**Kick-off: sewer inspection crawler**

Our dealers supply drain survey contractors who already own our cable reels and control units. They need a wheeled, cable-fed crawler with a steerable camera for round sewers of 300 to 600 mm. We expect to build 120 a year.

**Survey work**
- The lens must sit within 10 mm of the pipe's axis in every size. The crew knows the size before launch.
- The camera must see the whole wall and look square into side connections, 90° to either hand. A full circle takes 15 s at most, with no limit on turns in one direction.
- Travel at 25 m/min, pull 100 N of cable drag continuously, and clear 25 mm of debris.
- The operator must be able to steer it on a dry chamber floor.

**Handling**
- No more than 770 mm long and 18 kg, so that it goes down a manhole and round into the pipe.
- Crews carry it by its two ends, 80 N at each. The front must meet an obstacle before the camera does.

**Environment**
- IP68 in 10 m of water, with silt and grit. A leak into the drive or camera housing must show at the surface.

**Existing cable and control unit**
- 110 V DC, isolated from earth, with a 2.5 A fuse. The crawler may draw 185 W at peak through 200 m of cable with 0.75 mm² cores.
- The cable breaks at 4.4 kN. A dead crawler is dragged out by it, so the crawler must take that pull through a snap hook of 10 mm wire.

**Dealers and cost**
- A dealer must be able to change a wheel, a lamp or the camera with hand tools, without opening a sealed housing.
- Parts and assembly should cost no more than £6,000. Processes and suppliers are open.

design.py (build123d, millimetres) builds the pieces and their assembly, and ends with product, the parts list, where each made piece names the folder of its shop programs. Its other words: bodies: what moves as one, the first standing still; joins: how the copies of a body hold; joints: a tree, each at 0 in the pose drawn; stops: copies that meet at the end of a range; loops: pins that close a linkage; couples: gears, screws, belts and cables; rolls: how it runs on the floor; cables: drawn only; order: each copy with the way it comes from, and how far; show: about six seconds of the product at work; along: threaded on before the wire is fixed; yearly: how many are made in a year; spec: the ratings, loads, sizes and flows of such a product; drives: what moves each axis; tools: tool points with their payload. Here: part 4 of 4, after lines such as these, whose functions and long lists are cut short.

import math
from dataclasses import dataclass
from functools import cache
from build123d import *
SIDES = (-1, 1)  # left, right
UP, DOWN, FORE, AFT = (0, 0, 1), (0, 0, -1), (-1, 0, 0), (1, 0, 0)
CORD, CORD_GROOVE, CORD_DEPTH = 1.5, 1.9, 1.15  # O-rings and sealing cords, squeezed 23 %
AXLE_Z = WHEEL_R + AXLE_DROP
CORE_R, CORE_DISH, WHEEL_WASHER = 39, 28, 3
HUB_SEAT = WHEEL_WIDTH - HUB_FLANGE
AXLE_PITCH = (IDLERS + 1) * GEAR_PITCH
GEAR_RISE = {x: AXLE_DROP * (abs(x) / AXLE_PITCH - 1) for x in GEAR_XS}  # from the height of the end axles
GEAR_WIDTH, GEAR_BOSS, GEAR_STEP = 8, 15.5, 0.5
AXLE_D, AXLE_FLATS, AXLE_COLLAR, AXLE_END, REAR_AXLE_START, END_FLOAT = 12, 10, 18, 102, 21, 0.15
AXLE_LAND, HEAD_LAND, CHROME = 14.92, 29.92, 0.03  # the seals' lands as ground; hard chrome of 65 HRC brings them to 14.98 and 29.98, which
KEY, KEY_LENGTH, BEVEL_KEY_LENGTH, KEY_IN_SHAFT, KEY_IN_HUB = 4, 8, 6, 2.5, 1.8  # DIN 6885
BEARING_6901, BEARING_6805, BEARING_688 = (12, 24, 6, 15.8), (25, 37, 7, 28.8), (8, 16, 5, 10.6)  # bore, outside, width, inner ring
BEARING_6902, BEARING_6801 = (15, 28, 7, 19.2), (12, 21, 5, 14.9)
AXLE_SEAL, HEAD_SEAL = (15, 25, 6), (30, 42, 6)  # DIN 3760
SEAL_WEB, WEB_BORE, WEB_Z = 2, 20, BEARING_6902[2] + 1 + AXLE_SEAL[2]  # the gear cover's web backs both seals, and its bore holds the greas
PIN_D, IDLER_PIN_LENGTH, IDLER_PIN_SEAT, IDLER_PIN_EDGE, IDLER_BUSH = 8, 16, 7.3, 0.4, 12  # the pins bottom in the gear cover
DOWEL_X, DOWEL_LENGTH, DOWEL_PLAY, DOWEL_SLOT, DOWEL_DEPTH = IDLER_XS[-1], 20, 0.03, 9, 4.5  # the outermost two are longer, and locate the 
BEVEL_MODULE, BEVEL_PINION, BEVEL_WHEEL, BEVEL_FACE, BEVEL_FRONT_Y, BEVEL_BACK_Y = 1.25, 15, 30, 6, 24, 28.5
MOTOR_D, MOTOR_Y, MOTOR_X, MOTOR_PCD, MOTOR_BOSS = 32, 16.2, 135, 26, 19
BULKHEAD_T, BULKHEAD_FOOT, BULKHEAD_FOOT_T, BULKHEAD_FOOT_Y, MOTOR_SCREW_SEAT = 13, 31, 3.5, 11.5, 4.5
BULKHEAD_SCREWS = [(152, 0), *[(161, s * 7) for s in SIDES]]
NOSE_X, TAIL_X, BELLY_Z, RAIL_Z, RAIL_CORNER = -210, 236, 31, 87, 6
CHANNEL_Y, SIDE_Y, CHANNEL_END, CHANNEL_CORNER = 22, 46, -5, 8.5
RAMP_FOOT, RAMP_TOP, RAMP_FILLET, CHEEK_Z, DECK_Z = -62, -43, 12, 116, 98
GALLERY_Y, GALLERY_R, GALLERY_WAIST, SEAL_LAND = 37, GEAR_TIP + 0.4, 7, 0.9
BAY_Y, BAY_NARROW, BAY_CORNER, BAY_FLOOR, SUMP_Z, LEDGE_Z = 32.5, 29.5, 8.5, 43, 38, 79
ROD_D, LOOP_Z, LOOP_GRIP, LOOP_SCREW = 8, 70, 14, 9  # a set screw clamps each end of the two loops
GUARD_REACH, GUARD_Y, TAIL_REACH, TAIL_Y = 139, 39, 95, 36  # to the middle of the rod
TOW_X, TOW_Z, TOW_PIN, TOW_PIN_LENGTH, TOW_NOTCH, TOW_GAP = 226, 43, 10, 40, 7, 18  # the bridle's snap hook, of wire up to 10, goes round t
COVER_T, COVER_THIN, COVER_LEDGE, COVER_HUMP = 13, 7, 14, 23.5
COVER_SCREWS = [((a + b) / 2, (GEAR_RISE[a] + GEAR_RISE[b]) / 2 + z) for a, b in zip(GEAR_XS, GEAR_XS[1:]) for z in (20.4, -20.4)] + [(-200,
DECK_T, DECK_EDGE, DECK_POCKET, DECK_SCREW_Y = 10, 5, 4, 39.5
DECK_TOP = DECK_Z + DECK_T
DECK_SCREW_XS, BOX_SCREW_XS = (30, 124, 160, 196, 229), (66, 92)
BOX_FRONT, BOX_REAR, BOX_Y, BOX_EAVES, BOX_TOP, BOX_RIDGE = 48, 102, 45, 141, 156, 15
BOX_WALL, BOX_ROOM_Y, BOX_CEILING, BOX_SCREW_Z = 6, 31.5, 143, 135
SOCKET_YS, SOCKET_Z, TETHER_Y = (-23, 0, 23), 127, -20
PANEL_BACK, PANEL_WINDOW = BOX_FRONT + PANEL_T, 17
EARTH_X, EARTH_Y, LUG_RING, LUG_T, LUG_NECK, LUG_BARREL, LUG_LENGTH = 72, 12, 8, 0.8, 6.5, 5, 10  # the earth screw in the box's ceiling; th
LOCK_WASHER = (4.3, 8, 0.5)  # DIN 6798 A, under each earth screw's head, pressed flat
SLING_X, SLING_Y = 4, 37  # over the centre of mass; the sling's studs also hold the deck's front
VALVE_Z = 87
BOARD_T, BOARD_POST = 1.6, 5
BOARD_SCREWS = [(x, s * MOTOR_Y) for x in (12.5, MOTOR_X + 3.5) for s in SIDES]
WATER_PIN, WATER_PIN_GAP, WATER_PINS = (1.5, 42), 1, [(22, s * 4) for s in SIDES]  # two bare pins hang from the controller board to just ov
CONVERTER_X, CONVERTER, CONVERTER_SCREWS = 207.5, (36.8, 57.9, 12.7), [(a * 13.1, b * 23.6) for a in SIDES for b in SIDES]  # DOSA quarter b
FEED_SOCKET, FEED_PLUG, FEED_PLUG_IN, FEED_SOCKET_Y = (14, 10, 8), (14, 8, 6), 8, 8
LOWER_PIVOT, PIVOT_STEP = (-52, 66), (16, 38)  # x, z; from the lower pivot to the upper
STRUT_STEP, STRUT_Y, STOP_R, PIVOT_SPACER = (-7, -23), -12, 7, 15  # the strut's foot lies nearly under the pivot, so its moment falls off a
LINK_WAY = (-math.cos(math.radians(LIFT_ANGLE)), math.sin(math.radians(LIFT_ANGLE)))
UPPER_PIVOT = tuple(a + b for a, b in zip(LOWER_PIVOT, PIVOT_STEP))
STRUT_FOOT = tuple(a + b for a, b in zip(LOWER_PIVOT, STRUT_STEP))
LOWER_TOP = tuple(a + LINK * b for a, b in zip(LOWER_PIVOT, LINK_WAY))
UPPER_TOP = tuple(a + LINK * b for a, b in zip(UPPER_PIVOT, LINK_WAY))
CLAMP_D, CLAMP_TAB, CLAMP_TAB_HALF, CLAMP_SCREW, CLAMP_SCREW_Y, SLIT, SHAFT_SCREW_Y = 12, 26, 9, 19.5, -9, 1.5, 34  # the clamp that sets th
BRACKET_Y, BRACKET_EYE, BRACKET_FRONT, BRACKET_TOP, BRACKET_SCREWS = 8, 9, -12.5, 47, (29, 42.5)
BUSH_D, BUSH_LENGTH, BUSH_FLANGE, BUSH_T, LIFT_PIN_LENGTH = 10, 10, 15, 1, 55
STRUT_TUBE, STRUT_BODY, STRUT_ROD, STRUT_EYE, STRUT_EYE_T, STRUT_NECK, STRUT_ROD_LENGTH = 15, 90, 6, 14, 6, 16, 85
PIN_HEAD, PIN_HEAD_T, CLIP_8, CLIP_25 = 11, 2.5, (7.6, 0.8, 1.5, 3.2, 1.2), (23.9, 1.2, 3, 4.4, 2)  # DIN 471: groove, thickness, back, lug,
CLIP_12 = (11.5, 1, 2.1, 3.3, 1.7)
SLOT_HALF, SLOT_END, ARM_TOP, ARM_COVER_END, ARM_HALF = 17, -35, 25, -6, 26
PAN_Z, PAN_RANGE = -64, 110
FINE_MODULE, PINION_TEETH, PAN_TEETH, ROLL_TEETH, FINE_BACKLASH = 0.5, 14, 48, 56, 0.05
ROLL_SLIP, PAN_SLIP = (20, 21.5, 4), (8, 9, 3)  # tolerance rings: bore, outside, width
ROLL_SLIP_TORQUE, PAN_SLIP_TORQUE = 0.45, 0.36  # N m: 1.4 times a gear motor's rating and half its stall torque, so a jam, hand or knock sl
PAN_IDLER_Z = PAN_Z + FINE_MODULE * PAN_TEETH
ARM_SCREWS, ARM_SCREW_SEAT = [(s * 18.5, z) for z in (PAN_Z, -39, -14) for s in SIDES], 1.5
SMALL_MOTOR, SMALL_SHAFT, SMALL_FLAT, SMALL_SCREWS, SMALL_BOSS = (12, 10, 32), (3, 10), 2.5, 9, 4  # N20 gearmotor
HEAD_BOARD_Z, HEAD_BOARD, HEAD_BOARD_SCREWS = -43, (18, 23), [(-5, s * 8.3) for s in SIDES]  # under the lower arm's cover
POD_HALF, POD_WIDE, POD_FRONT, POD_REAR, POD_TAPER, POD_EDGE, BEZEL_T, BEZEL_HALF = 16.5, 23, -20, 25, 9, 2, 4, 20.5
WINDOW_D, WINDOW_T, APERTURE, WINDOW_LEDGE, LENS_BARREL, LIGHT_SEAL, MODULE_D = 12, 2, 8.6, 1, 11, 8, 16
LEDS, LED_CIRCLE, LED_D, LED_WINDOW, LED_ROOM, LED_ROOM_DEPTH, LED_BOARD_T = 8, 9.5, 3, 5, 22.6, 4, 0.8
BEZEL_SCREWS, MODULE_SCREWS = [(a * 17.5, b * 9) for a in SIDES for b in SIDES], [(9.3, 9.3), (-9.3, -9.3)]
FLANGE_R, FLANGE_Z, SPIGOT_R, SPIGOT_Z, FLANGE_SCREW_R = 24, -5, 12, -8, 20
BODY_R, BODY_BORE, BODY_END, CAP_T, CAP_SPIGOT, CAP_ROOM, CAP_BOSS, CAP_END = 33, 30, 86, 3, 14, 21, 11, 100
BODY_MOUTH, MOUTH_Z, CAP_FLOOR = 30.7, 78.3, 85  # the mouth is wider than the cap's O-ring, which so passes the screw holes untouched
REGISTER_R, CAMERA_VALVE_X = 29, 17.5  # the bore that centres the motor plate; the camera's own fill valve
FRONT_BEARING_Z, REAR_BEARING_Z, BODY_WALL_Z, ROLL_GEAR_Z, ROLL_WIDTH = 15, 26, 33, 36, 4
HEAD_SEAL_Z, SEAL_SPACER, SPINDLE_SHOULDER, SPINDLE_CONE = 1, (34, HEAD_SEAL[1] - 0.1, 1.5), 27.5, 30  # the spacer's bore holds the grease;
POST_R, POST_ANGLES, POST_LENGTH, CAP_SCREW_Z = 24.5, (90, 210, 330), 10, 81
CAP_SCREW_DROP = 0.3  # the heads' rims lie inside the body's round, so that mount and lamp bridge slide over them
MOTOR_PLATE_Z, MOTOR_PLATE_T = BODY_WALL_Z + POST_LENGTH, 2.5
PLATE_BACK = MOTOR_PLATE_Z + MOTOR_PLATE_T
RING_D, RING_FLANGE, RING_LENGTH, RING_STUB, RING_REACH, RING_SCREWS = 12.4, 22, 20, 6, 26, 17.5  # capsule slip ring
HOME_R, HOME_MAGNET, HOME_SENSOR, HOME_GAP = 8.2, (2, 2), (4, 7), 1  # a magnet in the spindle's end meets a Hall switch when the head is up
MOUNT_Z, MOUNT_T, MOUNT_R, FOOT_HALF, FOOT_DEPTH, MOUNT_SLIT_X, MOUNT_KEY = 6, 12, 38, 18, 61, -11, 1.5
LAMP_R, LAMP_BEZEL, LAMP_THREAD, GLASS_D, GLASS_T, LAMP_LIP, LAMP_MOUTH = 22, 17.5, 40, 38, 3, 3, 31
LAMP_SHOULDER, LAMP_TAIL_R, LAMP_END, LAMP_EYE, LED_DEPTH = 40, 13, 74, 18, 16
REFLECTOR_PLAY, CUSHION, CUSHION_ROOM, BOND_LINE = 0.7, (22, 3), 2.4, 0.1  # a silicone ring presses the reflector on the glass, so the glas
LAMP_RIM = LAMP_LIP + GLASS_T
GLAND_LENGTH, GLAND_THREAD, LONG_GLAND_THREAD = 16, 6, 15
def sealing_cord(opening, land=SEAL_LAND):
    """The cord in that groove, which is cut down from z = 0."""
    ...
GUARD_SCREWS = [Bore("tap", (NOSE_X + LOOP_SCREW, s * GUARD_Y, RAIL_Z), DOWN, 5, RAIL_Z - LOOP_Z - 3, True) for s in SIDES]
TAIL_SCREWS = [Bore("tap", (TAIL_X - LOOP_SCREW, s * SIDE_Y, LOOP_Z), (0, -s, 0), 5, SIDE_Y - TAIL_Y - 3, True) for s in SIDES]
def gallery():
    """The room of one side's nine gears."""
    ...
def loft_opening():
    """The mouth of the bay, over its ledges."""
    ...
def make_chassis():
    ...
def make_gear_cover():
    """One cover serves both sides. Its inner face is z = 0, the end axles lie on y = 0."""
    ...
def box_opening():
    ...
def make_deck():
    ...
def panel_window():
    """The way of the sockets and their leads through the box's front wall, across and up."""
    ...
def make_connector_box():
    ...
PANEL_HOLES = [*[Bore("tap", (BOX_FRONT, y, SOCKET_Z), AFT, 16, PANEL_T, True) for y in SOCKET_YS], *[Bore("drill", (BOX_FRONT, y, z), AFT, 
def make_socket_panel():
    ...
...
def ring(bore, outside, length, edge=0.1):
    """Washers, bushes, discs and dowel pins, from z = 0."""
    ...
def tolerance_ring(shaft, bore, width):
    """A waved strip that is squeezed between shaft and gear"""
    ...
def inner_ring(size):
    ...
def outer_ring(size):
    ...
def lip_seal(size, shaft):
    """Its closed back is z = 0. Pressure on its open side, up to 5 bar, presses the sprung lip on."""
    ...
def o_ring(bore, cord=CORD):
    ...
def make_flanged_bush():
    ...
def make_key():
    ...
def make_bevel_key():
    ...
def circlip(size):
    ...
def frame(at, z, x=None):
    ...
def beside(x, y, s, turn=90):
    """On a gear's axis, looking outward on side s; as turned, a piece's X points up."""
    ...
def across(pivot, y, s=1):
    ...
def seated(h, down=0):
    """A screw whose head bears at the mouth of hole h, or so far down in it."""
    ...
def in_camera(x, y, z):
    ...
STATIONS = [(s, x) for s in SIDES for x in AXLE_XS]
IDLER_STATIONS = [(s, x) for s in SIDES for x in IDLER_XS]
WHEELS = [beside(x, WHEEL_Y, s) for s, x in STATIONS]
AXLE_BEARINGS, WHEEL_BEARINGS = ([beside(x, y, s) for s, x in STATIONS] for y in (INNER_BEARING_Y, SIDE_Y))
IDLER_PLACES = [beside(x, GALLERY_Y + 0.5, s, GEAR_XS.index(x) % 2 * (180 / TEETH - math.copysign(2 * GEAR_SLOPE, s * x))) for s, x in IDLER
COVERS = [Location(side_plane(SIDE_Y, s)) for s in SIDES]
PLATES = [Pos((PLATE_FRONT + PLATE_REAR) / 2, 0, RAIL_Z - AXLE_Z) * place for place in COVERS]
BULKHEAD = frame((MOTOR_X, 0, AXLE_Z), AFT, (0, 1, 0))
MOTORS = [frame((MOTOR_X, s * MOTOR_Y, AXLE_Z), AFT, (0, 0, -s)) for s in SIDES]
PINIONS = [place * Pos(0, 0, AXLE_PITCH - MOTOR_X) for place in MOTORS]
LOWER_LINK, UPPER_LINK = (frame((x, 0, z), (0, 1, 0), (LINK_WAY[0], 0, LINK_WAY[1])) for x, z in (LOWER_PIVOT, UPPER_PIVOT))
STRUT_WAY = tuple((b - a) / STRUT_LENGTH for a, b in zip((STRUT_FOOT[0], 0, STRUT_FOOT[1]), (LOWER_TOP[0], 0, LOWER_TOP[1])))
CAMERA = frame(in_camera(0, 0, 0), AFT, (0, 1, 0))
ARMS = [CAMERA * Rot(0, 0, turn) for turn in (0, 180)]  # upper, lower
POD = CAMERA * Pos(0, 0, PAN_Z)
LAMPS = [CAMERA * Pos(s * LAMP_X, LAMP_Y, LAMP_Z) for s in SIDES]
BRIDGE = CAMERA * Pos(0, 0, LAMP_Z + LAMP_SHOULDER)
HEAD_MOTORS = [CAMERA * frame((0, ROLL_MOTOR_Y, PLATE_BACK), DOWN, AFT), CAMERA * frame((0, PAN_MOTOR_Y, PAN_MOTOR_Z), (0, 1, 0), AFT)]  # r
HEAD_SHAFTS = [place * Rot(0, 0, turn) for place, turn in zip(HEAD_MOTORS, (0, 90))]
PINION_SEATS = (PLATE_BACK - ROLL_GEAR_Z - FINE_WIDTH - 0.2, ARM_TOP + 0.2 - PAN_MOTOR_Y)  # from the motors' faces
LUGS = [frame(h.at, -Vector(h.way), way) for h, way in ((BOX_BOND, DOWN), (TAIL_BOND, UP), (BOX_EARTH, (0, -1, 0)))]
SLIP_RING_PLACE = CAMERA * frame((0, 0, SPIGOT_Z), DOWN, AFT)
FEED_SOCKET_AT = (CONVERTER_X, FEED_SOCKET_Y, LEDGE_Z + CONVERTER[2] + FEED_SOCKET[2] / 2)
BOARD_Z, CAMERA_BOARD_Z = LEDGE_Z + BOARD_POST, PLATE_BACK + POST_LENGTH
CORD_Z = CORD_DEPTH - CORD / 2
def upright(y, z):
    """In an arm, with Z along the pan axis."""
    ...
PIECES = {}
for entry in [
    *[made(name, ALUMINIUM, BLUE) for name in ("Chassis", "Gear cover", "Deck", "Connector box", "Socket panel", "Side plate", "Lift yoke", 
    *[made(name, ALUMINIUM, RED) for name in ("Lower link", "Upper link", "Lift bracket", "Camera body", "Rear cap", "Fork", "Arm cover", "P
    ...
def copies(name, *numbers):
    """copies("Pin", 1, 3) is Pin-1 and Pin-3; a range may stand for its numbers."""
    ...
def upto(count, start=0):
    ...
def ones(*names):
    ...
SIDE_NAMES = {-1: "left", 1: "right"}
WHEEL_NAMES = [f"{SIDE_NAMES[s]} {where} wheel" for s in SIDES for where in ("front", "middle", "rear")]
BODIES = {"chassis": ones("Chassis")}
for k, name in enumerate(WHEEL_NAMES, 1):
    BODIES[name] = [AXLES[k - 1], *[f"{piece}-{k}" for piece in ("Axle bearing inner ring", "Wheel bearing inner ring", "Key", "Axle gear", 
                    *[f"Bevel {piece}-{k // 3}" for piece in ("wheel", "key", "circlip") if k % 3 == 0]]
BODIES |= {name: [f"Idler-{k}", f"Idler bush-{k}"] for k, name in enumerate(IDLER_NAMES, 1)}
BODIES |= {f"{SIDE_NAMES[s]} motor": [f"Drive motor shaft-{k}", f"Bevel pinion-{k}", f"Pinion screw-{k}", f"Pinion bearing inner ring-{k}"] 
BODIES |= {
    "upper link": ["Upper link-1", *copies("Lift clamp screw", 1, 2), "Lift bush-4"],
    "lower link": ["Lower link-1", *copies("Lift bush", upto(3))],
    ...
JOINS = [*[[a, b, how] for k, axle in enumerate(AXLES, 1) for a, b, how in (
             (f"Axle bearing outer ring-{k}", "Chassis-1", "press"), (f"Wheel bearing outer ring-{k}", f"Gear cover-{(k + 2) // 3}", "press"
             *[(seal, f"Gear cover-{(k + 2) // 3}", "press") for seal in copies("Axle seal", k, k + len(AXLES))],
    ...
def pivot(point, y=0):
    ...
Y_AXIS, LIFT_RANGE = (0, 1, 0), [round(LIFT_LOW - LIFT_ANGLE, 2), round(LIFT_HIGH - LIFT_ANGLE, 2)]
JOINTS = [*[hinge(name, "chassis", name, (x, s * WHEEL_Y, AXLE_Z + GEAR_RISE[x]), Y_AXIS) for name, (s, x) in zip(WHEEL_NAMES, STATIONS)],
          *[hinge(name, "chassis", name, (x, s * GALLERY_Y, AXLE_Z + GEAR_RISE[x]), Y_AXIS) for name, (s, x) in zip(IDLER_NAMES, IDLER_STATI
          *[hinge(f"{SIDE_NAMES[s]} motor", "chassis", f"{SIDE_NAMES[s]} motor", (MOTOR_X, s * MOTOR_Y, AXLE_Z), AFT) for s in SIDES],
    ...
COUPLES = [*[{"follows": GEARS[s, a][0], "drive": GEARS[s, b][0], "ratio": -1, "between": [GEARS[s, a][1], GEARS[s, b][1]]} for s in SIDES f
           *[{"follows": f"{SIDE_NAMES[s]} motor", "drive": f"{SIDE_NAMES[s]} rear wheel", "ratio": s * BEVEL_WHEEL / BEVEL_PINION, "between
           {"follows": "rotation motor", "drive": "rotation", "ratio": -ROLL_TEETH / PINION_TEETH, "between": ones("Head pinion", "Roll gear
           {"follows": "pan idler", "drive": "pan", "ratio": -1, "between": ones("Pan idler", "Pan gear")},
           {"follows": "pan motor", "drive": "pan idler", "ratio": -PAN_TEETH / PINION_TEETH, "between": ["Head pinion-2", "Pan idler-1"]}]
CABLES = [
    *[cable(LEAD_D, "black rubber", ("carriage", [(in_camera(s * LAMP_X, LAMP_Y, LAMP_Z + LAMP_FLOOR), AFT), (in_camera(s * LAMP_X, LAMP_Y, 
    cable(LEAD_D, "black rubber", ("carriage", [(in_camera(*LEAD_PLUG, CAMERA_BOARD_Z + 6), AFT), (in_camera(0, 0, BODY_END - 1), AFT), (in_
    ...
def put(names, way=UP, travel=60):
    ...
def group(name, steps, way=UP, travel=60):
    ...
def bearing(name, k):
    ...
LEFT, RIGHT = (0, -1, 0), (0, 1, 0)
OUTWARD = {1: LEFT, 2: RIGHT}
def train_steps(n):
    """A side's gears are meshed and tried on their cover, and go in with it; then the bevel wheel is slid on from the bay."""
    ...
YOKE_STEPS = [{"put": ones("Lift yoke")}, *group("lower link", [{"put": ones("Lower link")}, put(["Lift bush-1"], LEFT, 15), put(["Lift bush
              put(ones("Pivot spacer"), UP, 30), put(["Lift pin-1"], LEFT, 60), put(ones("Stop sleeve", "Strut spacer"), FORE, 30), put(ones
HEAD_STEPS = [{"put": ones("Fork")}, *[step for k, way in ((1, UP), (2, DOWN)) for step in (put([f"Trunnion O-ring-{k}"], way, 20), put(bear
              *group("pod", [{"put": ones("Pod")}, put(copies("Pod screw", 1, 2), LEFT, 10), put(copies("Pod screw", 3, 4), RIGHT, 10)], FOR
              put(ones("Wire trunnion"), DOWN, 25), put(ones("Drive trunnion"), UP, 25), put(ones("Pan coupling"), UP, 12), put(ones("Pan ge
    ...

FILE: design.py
CAMERA_STEPS = [{"put": ones("Camera body")}, put(bearing("Spindle", 1), FORE, 25), *[put([name], FORE, 20) for name in ("Spindle seal-1", "Seal spacer-1", "Spindle seal-2")],
                put(bearing("Spindle", 2), AFT), *group("head", HEAD_STEPS, FORE, 55),
                put(ones("Spindle circlip"), AFT), put(ones("Roll coupling"), AFT), put(ones("Roll gear"), AFT), put(copies("Camera standoff", upto(3)), AFT),
                *group("motor plate", [{"put": ones("Motor plate")}, put(ones("Head motor", "Head motor shaft"), AFT, 15), put(copies("Head motor screw", 1, 2), FORE, 15), put(ones("Head pinion"), FORE, 12),
                                       put(ones("Home sensor"), AFT, 40)], AFT, 70),
                put(copies("Camera standoff", upto(3, 3)), AFT), put(ones("Camera board"), AFT), put(copies("Board screw", upto(3, 4)), AFT),
                *group("cap", [{"put": ones("Rear cap")}, put(ones("Cap O-ring"), FORE, 10), put(["Desiccant-2"], FORE, 20), put(ones("Camera valve"), AFT, 20), put(ones("Camera gland"), AFT, 20)], AFT, 20),
                *[put([f"Cap screw-{k}"], (0, x, y), 12) for k, (x, y, _) in enumerate(CAP_SCREW_WAYS, 1)]]


def lamp_steps(k):
    return group(f"lamp {k}", [{"put": [f"Lamp body-{k}"]}, *[put([f"{name}-{k}"], FORE, 30) for name in ("Lamp LED", "Reflector cushion", "Reflector", "Lamp O-ring", "Lamp glass", "Lamp bezel")], put([f"Lamp gland-{k}"], AFT, 12)], FORE)


ORDER = [
    {"put": ones("Chassis")},
    put(ones("Tow pin"), LEFT, 70), put(ones("Guard"), FORE, 20), put(copies("Guard screw", 1, 2), UP, 20), put(ones("Tail loop"), AFT, 20), *[put([f"Tail screw-{n}"], out, 12) for n, out in OUTWARD.items()],
    *[put(bearing("Axle", k), OUTWARD[(k + 2) // 3], 20) for k in upto(6)], *train_steps(1), *train_steps(2),
    {"group": "motors", "steps": [{"put": ones("Bulkhead")}, *[put([f"Drive motor-{n}", f"Drive motor shaft-{n}"], FORE, 25) for n in OUTWARD], put(copies("Motor screw", upto(8)), AFT, 35),
                                  *[step for n, way in OUTWARD.items() for step in (put(bearing("Pinion", n), AFT, 30), put([f"Bevel pinion-{n}"], AFT, 30), put([f"Pinion screw-{n}"], way, 20))]]},
    {"put": ["@motors"], "path": [[-6.5, 0, 0], [0, 0, 70]]}, put(copies("Bulkhead screw", upto(3)), UP, 70), put(ones("Gear guard"), UP, 30), put(ones("Gear guard screw"), UP, 30),
    put(ones("Converter"), UP, 30), put(copies("Converter screw", upto(4)), UP, 30), put(copies("Board standoff", upto(4)), UP, 30), *group("controller", [{"put": ones("Controller board")}, put(copies("Water pin", 1, 2), DOWN, 45)], UP, 45), put(copies("Board screw", upto(4)), UP, 30),
    put(ones("Feed socket"), UP, 30), {"put": ones("Feed plug"), "path": [[-FEED_PLUG_IN - 1, 0, 0], [0, 0, 30]]}, put(ones("Fill valve"), AFT, 15), put(ones("Deck cord"), UP, 30),
    # Deck and box are wired together on the bench, and are held above the chassis while their five leads are plugged in.
    *group("deck", [{"put": ones("Deck")}, put(ones("Desiccant"), DOWN, 15), put(ones("Box cord"), UP, 15),
                    *group("box", [{"put": ones("Connector box")}, put(ones("Tether socket"), AFT, 20), put(["Earth lug-2"], DOWN, 40), put(["Earth washer-3"], DOWN, 40), put(["Earth screw-3"], DOWN, 50), put(ones("Panel cord"), FORE, 10),
                                   *group("panel", [{"put": ones("Socket panel")}, put(copies("Lead socket", upto(3)), FORE, 20)], FORE, 15), put(copies("Panel screw", upto(6)), FORE, 15)], UP, 20)], UP, 30),
    put(copies("Deck screw", upto(2 * len(DECK_SCREW_XS))), UP, 25), put(copies("Box screw", upto(4)), UP, 70), put(copies("Sling stud", 1, 2), UP, 25),
    put(ones("Angled earth lug", "Earth lug"), AFT, 10), put(copies("Earth washer", 1, 2), AFT, 10), put(copies("Earth screw", 1, 2), AFT, 15),
    *[step for n, out in OUTWARD.items() for step in (put([f"Side plate-{n}"], out, 20), put(copies("Plate screw", upto(2, 2 * n - 2)), out, 20))],
    *group("yoke", YOKE_STEPS, DOWN, 175), put(copies("Yoke screw", upto(4)), DOWN, 15),
    *group("upper link", [{"put": ones("Upper link")}, put(["Lift bush-4"], RIGHT, 15), put(copies("Lift clamp screw", 1, 2), pivot(LINK_WAY), 25)]), put(ones("Clamp shaft"), LEFT, 100), put(copies("Shaft screw", 1, 2), UP, 20),
    put(ones("Lift bracket"), FORE, 50), put(ones("Strut washer"), FORE, 25), put(ones("Strut pin", "Link pin"), LEFT, 45), put(copies("Pin circlip", 1, 2), RIGHT, 10),
    put(ones("Camera mount"), FORE, 10), put(copies("Mount screw", 1, 2), FORE, 25), *group("camera", CAMERA_STEPS, FORE, 120), put(ones("Mount clamp screw"), LEFT, 25),
    *group("lamps", [{"put": ones("Lamp bridge")}, *lamp_steps(1), *lamp_steps(2), put(copies("Lamp screw", 1, 2), UP, 12)], AFT, 95), put(ones("Bridge screw"), UP, 20),
    put(copies("Lead plug", upto(3)), FORE, 9), put(ones("Tether plug", "Tether boot"), AFT, 15),
    *[step for k in upto(6) for out in [OUTWARD[(k + 2) // 3]] for step in (
        put([f"Grit shield-{k}"], out, 50), *group(f"wheel {k}", [{"put": [f"Wheel core-{k}"]}, put([f"Tyre-{k}"], out, 50), put([f"Hub-{k}"], out, 40)], out, 50),  # the tyre is moulded on its core
        put([f"Wheel washer-{k}"], out, 10), put([f"Wheel screw-{k}"], out, 25))]]

if __name__ == "__main__":
    cover, plate, axle, rear_axle, axle_gear, idler, key = make_gear_cover(), make_side_plate(), make_axle(), make_rear_axle(), make_axle_gear(), make_idler(), make_key()
    core, tyre, hub, shield, wheel_screw, cover_cord = make_wheel_core(), make_tyre(), make_hub(), make_grit_shield(), make_wheel_screw(), sealing_cord(gallery())
    motor, motor_shaft, bevel_wheel, bevel_pinion = make_drive_motor(), make_drive_motor_shaft(), make_bevel_wheel(), make_bevel_pinion()
    gland, lead_socket, lead_plug, stud, bush, pin_clip, desiccant = make_gland(), make_lead_socket(), make_lead_plug(), make_sling_stud(), make_flanged_bush(), circlip(CLIP_8), make_desiccant()
    short_post, long_post, head_motor, head_shaft, pinion = make_standoff(BOARD_POST), make_standoff(POST_LENGTH), make_head_motor(), make_head_motor_shaft(), make_head_pinion()
    arm_cover, arm_cord, lamp_body, lamp_bezel, reflector, lamp_led = make_arm_cover(), sealing_cord(pan_room()), make_lamp_body(), make_lamp_bezel(), make_reflector(), make_lamp_led()
    tether = frame((BOX_REAR + SOCKET_FLANGE, TETHER_Y, SOCKET_Z), AFT)
    assembly = Compound(children=[
        make_chassis(),  # Chassis-1
        *[place * cover for place in COVERS],  # Gear cover
        *[place * cover_cord for place in COVERS],  # Cover cord
        *[place * Pos(x, z, COVER_THIN) * sunk_screw(4, 16) for place in COVERS for x, z in COVER_SCREWS if z > COVER_LEDGE],  # Cover screw
        *[place * Pos(x, z, COVER_T) * sunk_screw(4, 20) for place in COVERS for x, z in COVER_SCREWS if z < COVER_LEDGE],  # Long cover screw
        make_deck(),  # Deck-1
        Pos(0, 0, DECK_Z) * sealing_cord(loft_opening()),  # Deck cord-1
        *[Pos(x, s * DECK_SCREW_Y, DECK_TOP - 6) * cap_screw(4, 12) for x in DECK_SCREW_XS for s in SIDES],  # Deck screw
        make_connector_box(),  # Connector box-1
        Pos(0, 0, DECK_TOP) * sealing_cord(box_opening()),  # Box cord-1
        make_socket_panel(),  # Socket panel-1
        frame((PANEL_BACK, 0, 0), FORE, LEFT) * sealing_cord(panel_window()),  # Panel cord-1
        *[seated(h) * cap_screw(3, 10) for h in PANEL_HOLES if h.kind == "drill"],  # Panel screw
        *[Pos(x, s * DECK_SCREW_Y, BOX_SCREW_Z) * cap_screw(4, 45) for x in BOX_SCREW_XS for s in SIDES],  # Box screw
        *[place * plate for place in PLATES],  # Side plate
        *[place * seated(h) * sunk_screw(4, 16) for place in PLATES for h in PLATE_HOLES],  # Plate screw
        Pos(NOSE_X + LOOP_GRIP, 0, LOOP_Z) * Rot(0, 0, 180) * make_guard(),  # Guard-1
        Pos(TAIL_X - LOOP_GRIP, 0, LOOP_Z) * make_tail_loop(),  # Tail loop-1
        *[seated(h, RAIL_Z - LOOP_Z - ROD_D / 2 - 12) * set_screw(5, 12) for h in GUARD_SCREWS],  # Guard screw
        *[seated(h, SIDE_Y - TAIL_Y - ROD_D / 2 - 6) * set_screw(5, 6) for h in TAIL_SCREWS],  # Tail screw
        across((TOW_X, TOW_Z), -TOW_PIN_LENGTH / 2) * ring(0, TOW_PIN, TOW_PIN_LENGTH, 1),  # Tow pin-1
        *[frame((BOX_FRONT, y, SOCKET_Z), FORE) * lead_socket for y in SOCKET_YS],  # Lead socket
        *[frame((BOX_FRONT - SOCKET_FLANGE, y, SOCKET_Z), FORE) * lead_plug for y in SOCKET_YS],  # Lead plug
        frame((BOX_REAR, TETHER_Y, SOCKET_Z), AFT) * make_tether_socket(),  # Tether socket-1
        tether * make_tether_plug(),  # Tether plug-1
        tether * make_tether_boot(),  # Tether boot-1
        LUGS[0] * make_lug(angled=True),  # Angled earth lug-1
        *[place * make_lug(angled=False) for place in LUGS[1:]],  # Earth lug
        *[place * Pos(0, 0, LUG_T) * ring(*LOCK_WASHER) for place in LUGS],  # Earth washer
        *[place * Pos(0, 0, LUG_T + LOCK_WASHER[2]) * cap_screw(4, 8) for place in LUGS],  # Earth screw
        *[Pos(SLING_X, s * SLING_Y, DECK_TOP) * stud for s in SIDES],  # Sling stud
        frame((TAIL_X, 0, VALVE_Z), AFT) * make_fill_valve(),  # Fill valve-1
        Pos(CONVERTER_X, 0, LEDGE_Z) * make_converter(),  # Converter-1
        *[Pos(CONVERTER_X + x, y, LEDGE_Z + CONVERTER[2]) * cap_screw(3, 20) for x, y in CONVERTER_SCREWS],  # Converter screw
        Pos(FEED_SOCKET_AT) * make_feed_socket(),  # Feed socket-1
        Pos(FEED_SOCKET_AT) * Pos(FEED_PLUG_IN - FEED_SOCKET[0] / 2, 0, 0) * make_feed_plug(),  # Feed plug-1
        *[Pos(x, y, LEDGE_Z) * short_post for x, y in BOARD_SCREWS],  # Board standoff
        Pos(0, 0, BOARD_Z) * make_controller_board(),  # Controller board-1
        *[Pos(x, y, BAY_FLOOR + WATER_PIN_GAP) * ring(0, *WATER_PIN) for x, y in WATER_PINS],  # Water pin
        *[Pos(x, y, BOARD_Z + BOARD_T) * cap_screw(3, 5) for x, y in BOARD_SCREWS],  # Board screw
        Pos(AXLE_PITCH, 0, DECK_Z) * desiccant,  # Desiccant-1

        BULKHEAD * make_bulkhead(),  # Bulkhead-1
        *[Pos(x, y, BAY_FLOOR + BULKHEAD_FOOT_T) * cap_screw(3, 10) for x, y in BULKHEAD_SCREWS],  # Bulkhead screw
        make_gear_guard(),  # Gear guard-1
        seated(GEAR_GUARD_HOLE) * sunk_screw(3, 10),  # Gear guard screw-1
        *[place * motor for place in MOTORS],  # Drive motor
        *[place * motor_shaft for place in MOTORS],  # Drive motor shaft
        *[place * Pos(x, y, MOTOR_SCREW_SEAT) * cap_screw(3, 10) for place in MOTORS for x, y in MOTOR_SCREWS],  # Motor screw
        *[place * Pos(0, 0, PINION_BEARING_Z) * inner_ring(BEARING_6801) for place in MOTORS],  # Pinion bearing inner ring
        *[place * Pos(0, 0, PINION_BEARING_Z) * outer_ring(BEARING_6801) for place in MOTORS],  # Pinion bearing outer ring
        *[place * bevel_pinion for place in PINIONS],  # Bevel pinion
        *[place * frame((0, PINION_FLAT + 3, PINION_SCREW_Z), Y_AXIS) * set_screw(3, 3) for place in PINIONS],  # Pinion screw
        *[beside(AXLE_PITCH, MOTOR_Y, s) * Rot(180, 0, 0) * bevel_wheel for s in SIDES],  # Bevel wheel
        *[Pos(AXLE_PITCH, s * (BEVEL_KEY_Y + BEVEL_KEY_LENGTH / 2), AXLE_Z + AXLE_D / 2 - KEY_IN_SHAFT) * make_bevel_key() for s in SIDES],  # Bevel key
        *[beside(AXLE_PITCH, BEVEL_FRONT_Y - CLIP_12[1], s) * circlip(CLIP_12) for s in SIDES],  # Bevel circlip
        *[beside(x, 0, s) * axle for s, x in STATIONS if x < AXLE_PITCH],  # Axle
        *[beside(AXLE_PITCH, 0, s) * rear_axle for s in SIDES],  # Rear axle
        *[Pos(x, s * KEY_Y, AXLE_Z + GEAR_RISE[x] + AXLE_D / 2 - KEY_IN_SHAFT) * Rot(0, 0, 90) * key for s, x in STATIONS],  # Key
        *[beside(x, GALLERY_Y, s) * axle_gear for s, x in STATIONS],  # Axle gear
        *[place * inner_ring(BEARING_6901) for place in AXLE_BEARINGS],  # Axle bearing inner ring
        *[place * outer_ring(BEARING_6901) for place in AXLE_BEARINGS],  # Axle bearing outer ring
        *[place * inner_ring(BEARING_6902) for place in WHEEL_BEARINGS],  # Wheel bearing inner ring
        *[place * outer_ring(BEARING_6902) for place in WHEEL_BEARINGS],  # Wheel bearing outer ring
        *[beside(x, SIDE_Y + z, s) * Rot(turn, 0, 0) * lip_seal(AXLE_SEAL, AXLE_LAND) for z, turn in ((WEB_Z, 180), (WEB_Z + SEAL_WEB, 0)) for s, x in STATIONS],  # Axle seal
        *[beside(x, SIDE_Y + IDLER_PIN_SEAT - IDLER_PIN_LENGTH, s) * ring(0, PIN_D, IDLER_PIN_LENGTH, IDLER_PIN_EDGE) for s, x in IDLER_STATIONS if abs(x) < DOWEL_X],  # Idler pin
        *[beside(x, SIDE_Y + IDLER_PIN_SEAT - DOWEL_LENGTH, s) * ring(0, PIN_D, DOWEL_LENGTH, IDLER_PIN_EDGE) for s, x in IDLER_STATIONS if abs(x) == DOWEL_X],  # Long idler pin
        *[place * idler for place in IDLER_PLACES],  # Idler
        *[place * ring(PIN_D + 0.04, IDLER_BUSH, GEAR_WIDTH, 0.4) for place in IDLER_PLACES],  # Idler bush
        *[place * shield for place in WHEELS],  # Grit shield
        *[place * core for place in WHEELS],  # Wheel core
        *[place * tyre for place in WHEELS],  # Tyre
        *[place * hub for place in WHEELS],  # Hub
        *[place * Pos(0, 0, HUB_SEAT) * ring(6.4, 17, WHEEL_WASHER) for place in WHEELS],  # Wheel washer
        *[place * Pos(0, 0, HUB_SEAT + WHEEL_WASHER) * wheel_screw for place in WHEELS],  # Wheel screw

        make_lift_yoke(),  # Lift yoke-1
        *[seated(h) * sunk_screw(3, 10) for h in YOKE_HOLES if h.kind == "drill"],  # Yoke screw
        LOWER_LINK * make_lower_link(),  # Lower link-1
        UPPER_LINK * make_upper_link(),  # Upper link-1
        *[across(at, y, s) * bush for at, y, s in ((LOWER_PIVOT, LOWER_LEFT, -1), (LOWER_PIVOT, LOWER_HALF, 1), (LOWER_TOP, LINK_IN, -1), (UPPER_TOP, -LINK_IN, 1))],  # Lift bush
        *[across(at, -LIFT_PIN_LENGTH / 2) * ring(0, PIN_D, LIFT_PIN_LENGTH, 0.8) for at in (LOWER_PIVOT, STRUT_FOOT)],  # Lift pin
        across(LOWER_PIVOT, 0.05 - CHANNEL_Y) * ring(PIN_D + 0.04, BUSH_D, PIVOT_SPACER),  # Pivot spacer-1
        across(STRUT_FOOT, 0) * make_stop_sleeve(),  # Stop sleeve-1
        across(STRUT_FOOT, 0) * make_strut_spacer(),  # Strut spacer-1
        frame(pivot(STRUT_FOOT, STRUT_Y), Y_AXIS, STRUT_WAY) * make_gas_spring_rod(),  # Gas spring rod-1
        frame(pivot(LOWER_TOP, STRUT_Y), Y_AXIS, -Vector(STRUT_WAY)) * make_gas_spring_tube(),  # Gas spring tube-1
        frame(pivot(UPPER_PIVOT), Y_AXIS, FORE) * make_clamp_shaft(),  # Clamp shaft-1
        *[Pos(UPPER_PIVOT[0], s * SHAFT_SCREW_Y, UPPER_PIVOT[1] + SHAFT_FLAT + 6) * set_screw(5, 6) for s in SIDES],  # Shaft screw
        *[UPPER_LINK * seated(h) * cap_screw(5, 16) for h in UPPER_LINK_HOLES if h.kind == "drill"],  # Lift clamp screw
        across(LOWER_TOP, 0, -1) * make_lift_bracket(),  # Lift bracket-1
        across(LOWER_TOP, STRUT_PIN_Y) * make_strut_pin(),  # Strut pin-1
        across(UPPER_TOP, LINK_PIN_Y) * make_link_pin(),  # Link pin-1
        across(LOWER_TOP, -BRACKET_Y, -1) * ring(8.2, STRUT_EYE, 0.9),  # Strut washer-1
        *[across(at, y) * pin_clip for at, y in ((LOWER_TOP, STRUT_PIN_Y + STRUT_PIN_GRIP), (UPPER_TOP, LINK_PIN_Y + LINK_PIN_GRIP))],  # Pin circlip
        CAMERA * make_camera_mount(),  # Camera mount-1
        *[CAMERA * seated(h, h.depth) * cap_screw(4, 16) for h in MOUNT_HOLES if h.kind == "flat"],  # Mount screw
        CAMERA * seated(MOUNT_HOLES[-2]) * cap_screw(4, 16),  # Mount clamp screw-1

        BRIDGE * make_lamp_bridge(),  # Lamp bridge-1
        BRIDGE * frame((0, BODY_R + 8, MOUNT_T / 2), Y_AXIS) * set_screw(4, 8),  # Bridge screw-1
        *[BRIDGE * frame((x, tip + 5, MOUNT_T / 2), Y_AXIS) * set_screw(4, 5) for x, _, tip in BRIDGE_SCREWS[1:]],  # Lamp screw
        *[place * lamp_body for place in LAMPS],  # Lamp body
        *[place * lamp_bezel for place in LAMPS],  # Lamp bezel
        *[place * reflector for place in LAMPS],  # Reflector
        *[place * Pos(0, 0, LED_Z - CUSHION_ROOM / 2) * o_ring(*CUSHION) for place in LAMPS],  # Reflector cushion
        *[place * lamp_led for place in LAMPS],  # Lamp LED
        *[place * Pos(0, 0, LAMP_LIP) * ring(0, GLASS_D, GLASS_T, 0.2) for place in LAMPS],  # Lamp glass
        *[place * Pos(0, 0, LAMP_RIM + CORD_Z) * o_ring(31.5) for place in LAMPS],  # Lamp O-ring
        *[place * Pos(0, 0, LAMP_END) * gland for place in LAMPS],  # Lamp gland

        CAMERA * make_camera_body(),  # Camera body-1
        CAMERA * make_rear_cap(),  # Rear cap-1
        CAMERA * Pos(0, 0, CAP_SEAL_Z + 1) * o_ring(57),  # Cap O-ring-1
        *[CAMERA * seated(h, CAP_SCREW_DROP) * sunk_screw(3, 8) for h in BODY_HOLES if h.sink],  # Cap screw
        CAMERA * Pos(0, 0, CAP_END) * make_gland(LONG_GLAND_THREAD),  # Camera gland-1
        CAMERA * Pos(CAMERA_VALVE_X, 0, BODY_END + CAP_T) * make_camera_valve(),  # Camera valve-1
        CAMERA * Pos(0, -13.5, CAP_FLOOR - 4) * desiccant,  # Desiccant-2
        *[CAMERA * Pos(0, 0, z) * Rot(turn, 0, 0) * lip_seal(HEAD_SEAL, HEAD_LAND) for z, turn in ((SPACER_Z + SEAL_SPACER[2], 0), (SPACER_Z, 180))],  # Spindle seal
        CAMERA * Pos(0, 0, SPACER_Z) * make_seal_spacer(),  # Seal spacer-1
        *[CAMERA * Pos(0, 0, z) * inner_ring(BEARING_6805) for z in (FRONT_BEARING_Z, REAR_BEARING_Z)],  # Spindle bearing inner ring
        *[CAMERA * Pos(0, 0, z) * outer_ring(BEARING_6805) for z in (FRONT_BEARING_Z, REAR_BEARING_Z)],  # Spindle bearing outer ring
        CAMERA * make_spindle(),  # Spindle-1
        CAMERA * Pos(0, HOME_R, SPINDLE_END - HOME_MAGNET[1]) * ring(0, *HOME_MAGNET),  # Home magnet-1
        CAMERA * Pos(0, HOME_R, SPINDLE_END + HOME_GAP) * ring(0, *HOME_SENSOR, 0.3),  # Home sensor-1
        CAMERA * Pos(0, 0, SPIGOT_Z + RING_REACH) * make_wire_sleeve(),  # Wire sleeve-1
        CAMERA * Pos(0, 0, FLANGE_Z - CORD_Z) * o_ring(2 * SPIGOT_R),  # Spindle O-ring-1
        *[CAMERA * seated(h) * sunk_screw(3, 10) for h in SPINDLE_HOLES if h.sink],  # Spindle screw
        CAMERA * Pos(0, 0, BODY_WALL_Z + 0.05) * circlip(CLIP_25),  # Spindle circlip-1
        CAMERA * Pos(0, 0, ROLL_GEAR_Z) * tolerance_ring(*ROLL_SLIP),  # Roll coupling-1
        CAMERA * Pos(0, 0, ROLL_GEAR_Z) * make_roll_gear(),  # Roll gear-1
        *[CAMERA * Pos(x, y, z) * long_post for z in (BODY_WALL_Z, PLATE_BACK) for x, y in POSTS],  # Camera standoff
        CAMERA * Pos(0, 0, MOTOR_PLATE_Z) * make_motor_plate(),  # Motor plate-1
        *[place * head_motor for place in HEAD_MOTORS],  # Head motor
        *[place * head_shaft for place in HEAD_SHAFTS],  # Head motor shaft
        *[place * Pos(s * SMALL_SCREWS / 2, 0, MOTOR_PLATE_T) * cap_screw(1.6, 4) for place in HEAD_MOTORS for s in SIDES],  # Head motor screw

        *[place * Pos(0, 0, z) * pinion for place, z in zip(HEAD_SHAFTS, PINION_SEATS)],  # Head pinion
        SLIP_RING_PLACE * make_slip_ring_stator(),  # Slip ring stator-1
        SLIP_RING_PLACE * make_slip_ring_rotor(),  # Slip ring rotor-1
        *[SLIP_RING_PLACE * Pos(s * RING_SCREWS / 2, 0, 2) * cap_screw(2, 5) for s in SIDES],  # Slip ring screw
        CAMERA * Pos(0, 0, CAMERA_BOARD_Z) * make_camera_board(),  # Camera board-1
        *[CAMERA * Pos(x, y, CAMERA_BOARD_Z + BOARD_T) * cap_screw(3, 5) for x, y in POSTS],  # Board screw

        CAMERA * make_fork(),  # Fork-1
        *[place * arm_cover for place in ARMS],  # Arm cover
        *[place * upright(ARM_TOP, 0) * arm_cord for place in ARMS],  # Arm cord
        *[place * frame((x, ARM_TOP + ARM_SCREW_SEAT, z), Y_AXIS) * cap_screw(2, 6) for place in ARMS for x, z in ARM_SCREWS],  # Arm screw
        *[place * upright(PAN_BEARING_Y, PAN_Z) * inner_ring(BEARING_688) for place in ARMS],  # Pan bearing inner ring
        *[place * upright(PAN_BEARING_Y, PAN_Z) * outer_ring(BEARING_688) for place in ARMS],  # Pan bearing outer ring
        *[place * upright(PAN_BEARING_Y - 1.3, PAN_Z) * o_ring(7.5) for place in ARMS],  # Trunnion O-ring
        ARMS[1] * upright(ARM_TOP, HEAD_BOARD_Z) * make_head_board(),  # Head board-1
        *[ARMS[1] * upright(ARM_TOP + BOARD_T, HEAD_BOARD_Z) * Pos(x, y) * cap_screw(2, 6) for x, y in HEAD_BOARD_SCREWS],  # Head board screw
        ARMS[0] * upright(0, PAN_Z) * make_drive_trunnion(),  # Drive trunnion-1
        ARMS[1] * upright(0, PAN_Z) * make_wire_trunnion(),  # Wire trunnion-1
        CAMERA * upright(ARM_TOP + 0.3, PAN_Z) * tolerance_ring(*PAN_SLIP),  # Pan coupling-1
        CAMERA * upright(ARM_TOP, PAN_Z) * make_pan_gear(),  # Pan gear-1
        CAMERA * upright(ARM_TOP, PAN_IDLER_Z) * Rot(0, 0, 180 / PAN_TEETH) * make_pan_idler(),  # Pan idler-1
        CAMERA * upright(ARM_TOP - 4.5, PAN_IDLER_Z) * ring(0, 3, 8, 0.3),  # Pan idler pin-1
        POD * make_pod(),  # Pod-1
        *[POD * seated(h) * cap_screw(2, 3) for h in POD_SCREWS],  # Pod screw
        POD * make_pod_bezel(),  # Pod bezel-1
        POD * frame((0, 0, POD_FRONT), DOWN, AFT) * sealing_cord(pod_opening()),  # Bezel cord-1
        *[POD * frame((x, y, BEZEL_FACE + BEZEL_SCREW_SEAT), DOWN) * cap_screw(2, 6) for x, y in BEZEL_SCREWS],  # Bezel screw
        POD * Pos(0, 0, BEZEL_FACE) * ring(0, WINDOW_D, WINDOW_T),  # Camera window-1
        *[POD * Pos(x, y, BEZEL_FACE) * ring(0, LED_WINDOW, WINDOW_T) for x, y in LED_PORTS],  # LED window
        POD * Pos(0, 0, LIGHT_SEAL_Z + CORD / 2) * o_ring(LIGHT_SEAL),  # Lens O-ring-1
        POD * make_camera_module(),  # Camera module-1
        POD * make_led_ring(),  # LED ring-1
        *[POD * Pos(x, y, BEZEL_BACK + 1.5) * cap_screw(2, 5) for x, y in MODULE_SCREWS],  # Module screw
    ])

product = {
    "name": "Six-wheel sewer inspection crawler with camera lift",
    "yearly": 120,
    "pieces": PIECES, "bodies": BODIES, "joins": JOINS, "joints": JOINTS, "couples": COUPLES,
    "loops": [{"between": ["lower link", "carriage"], "at": pivot(LOWER_TOP, LINK_IN), "axis": list(Y_AXIS)}, {"between": ["strut tube", "carriage"], "at": pivot(LOWER_TOP, STRUT_Y), "axis": list(Y_AXIS)}],
    "stops": [{"joint": "lift", "at": LIFT_RANGE[0], "between": ones("Lower link", "Stop sleeve")}, {"joint": "lift", "at": LIFT_RANGE[1], "between": ones("Lower link", "Upper link")}],
    "rolls": {"along": list(FORE), "wheels": [[name, f"Tyre-{k}"] for k, name in enumerate(WHEEL_NAMES, 1)]},
    "drives": [*[{"joint": f"{SIDE_NAMES[s]} rear wheel", "by": [f"Drive motor-{k}", f"Drive motor shaft-{k}"], "rated": 3.6, "peak": 4.2, "speed": 510} for k, s in enumerate(SIDES, 1)],
               {"joint": "rotation", "by": ones("Head motor", "Head motor shaft"), "rated": 0.3, "peak": ROLL_SLIP_TORQUE, "speed": 30},
               {"joint": "pan", "by": ["Head motor-2", "Head motor shaft-2"], "rated": 0.24, "peak": PAN_SLIP_TORQUE, "speed": 35}],
    "tools": [{"on": "Pod bezel-1", "at": list(in_camera(0, 0, PAN_Z + BEZEL_FACE)), "payload_kg": 0}],  # the head carries only its own optics
    "cables": CABLES, "order": ORDER,
    "show": [{"move": {"lift": -62}, "seconds": 1.2}, {"move": {"roll": 300}, "seconds": 1.5}, {"move": {"lift": 15}, "seconds": 1.3}, {"light": True, "seconds": 0.3},
             {"move": {"pan": 90}, "seconds": 0.8}, {"move": {"rotation": 360}, "seconds": 2, "steady": True}, {"move": {"pan": -60}, "seconds": 0.8}, {"move": {"pan": 0, "lift": 0, "roll": 0}, "seconds": 1.5}],
    "spec": {"grams": 16000,
             "volts": 110, "watts": 185, "ip": 68,
             "loads": [{"on": "Tow pin-1", "newtons": 4400, "way": list(AFT)},  # the tether's breaking load
                       *[{"on": loop, "newtons": 80, "way": list(UP), "at": [x, 0, LOOP_Z]} for loop, x in (("Guard-1", NOSE_X - GUARD_REACH), ("Tail loop-1", TAIL_X + TAIL_REACH))],  # carried by both loops
                       *[{"in": housing, "bar": 1} for housing in ones("Chassis", "Camera body")]]},  # 10 m of water; the fill of 0.5 bar reaches 0.7 when warm
}
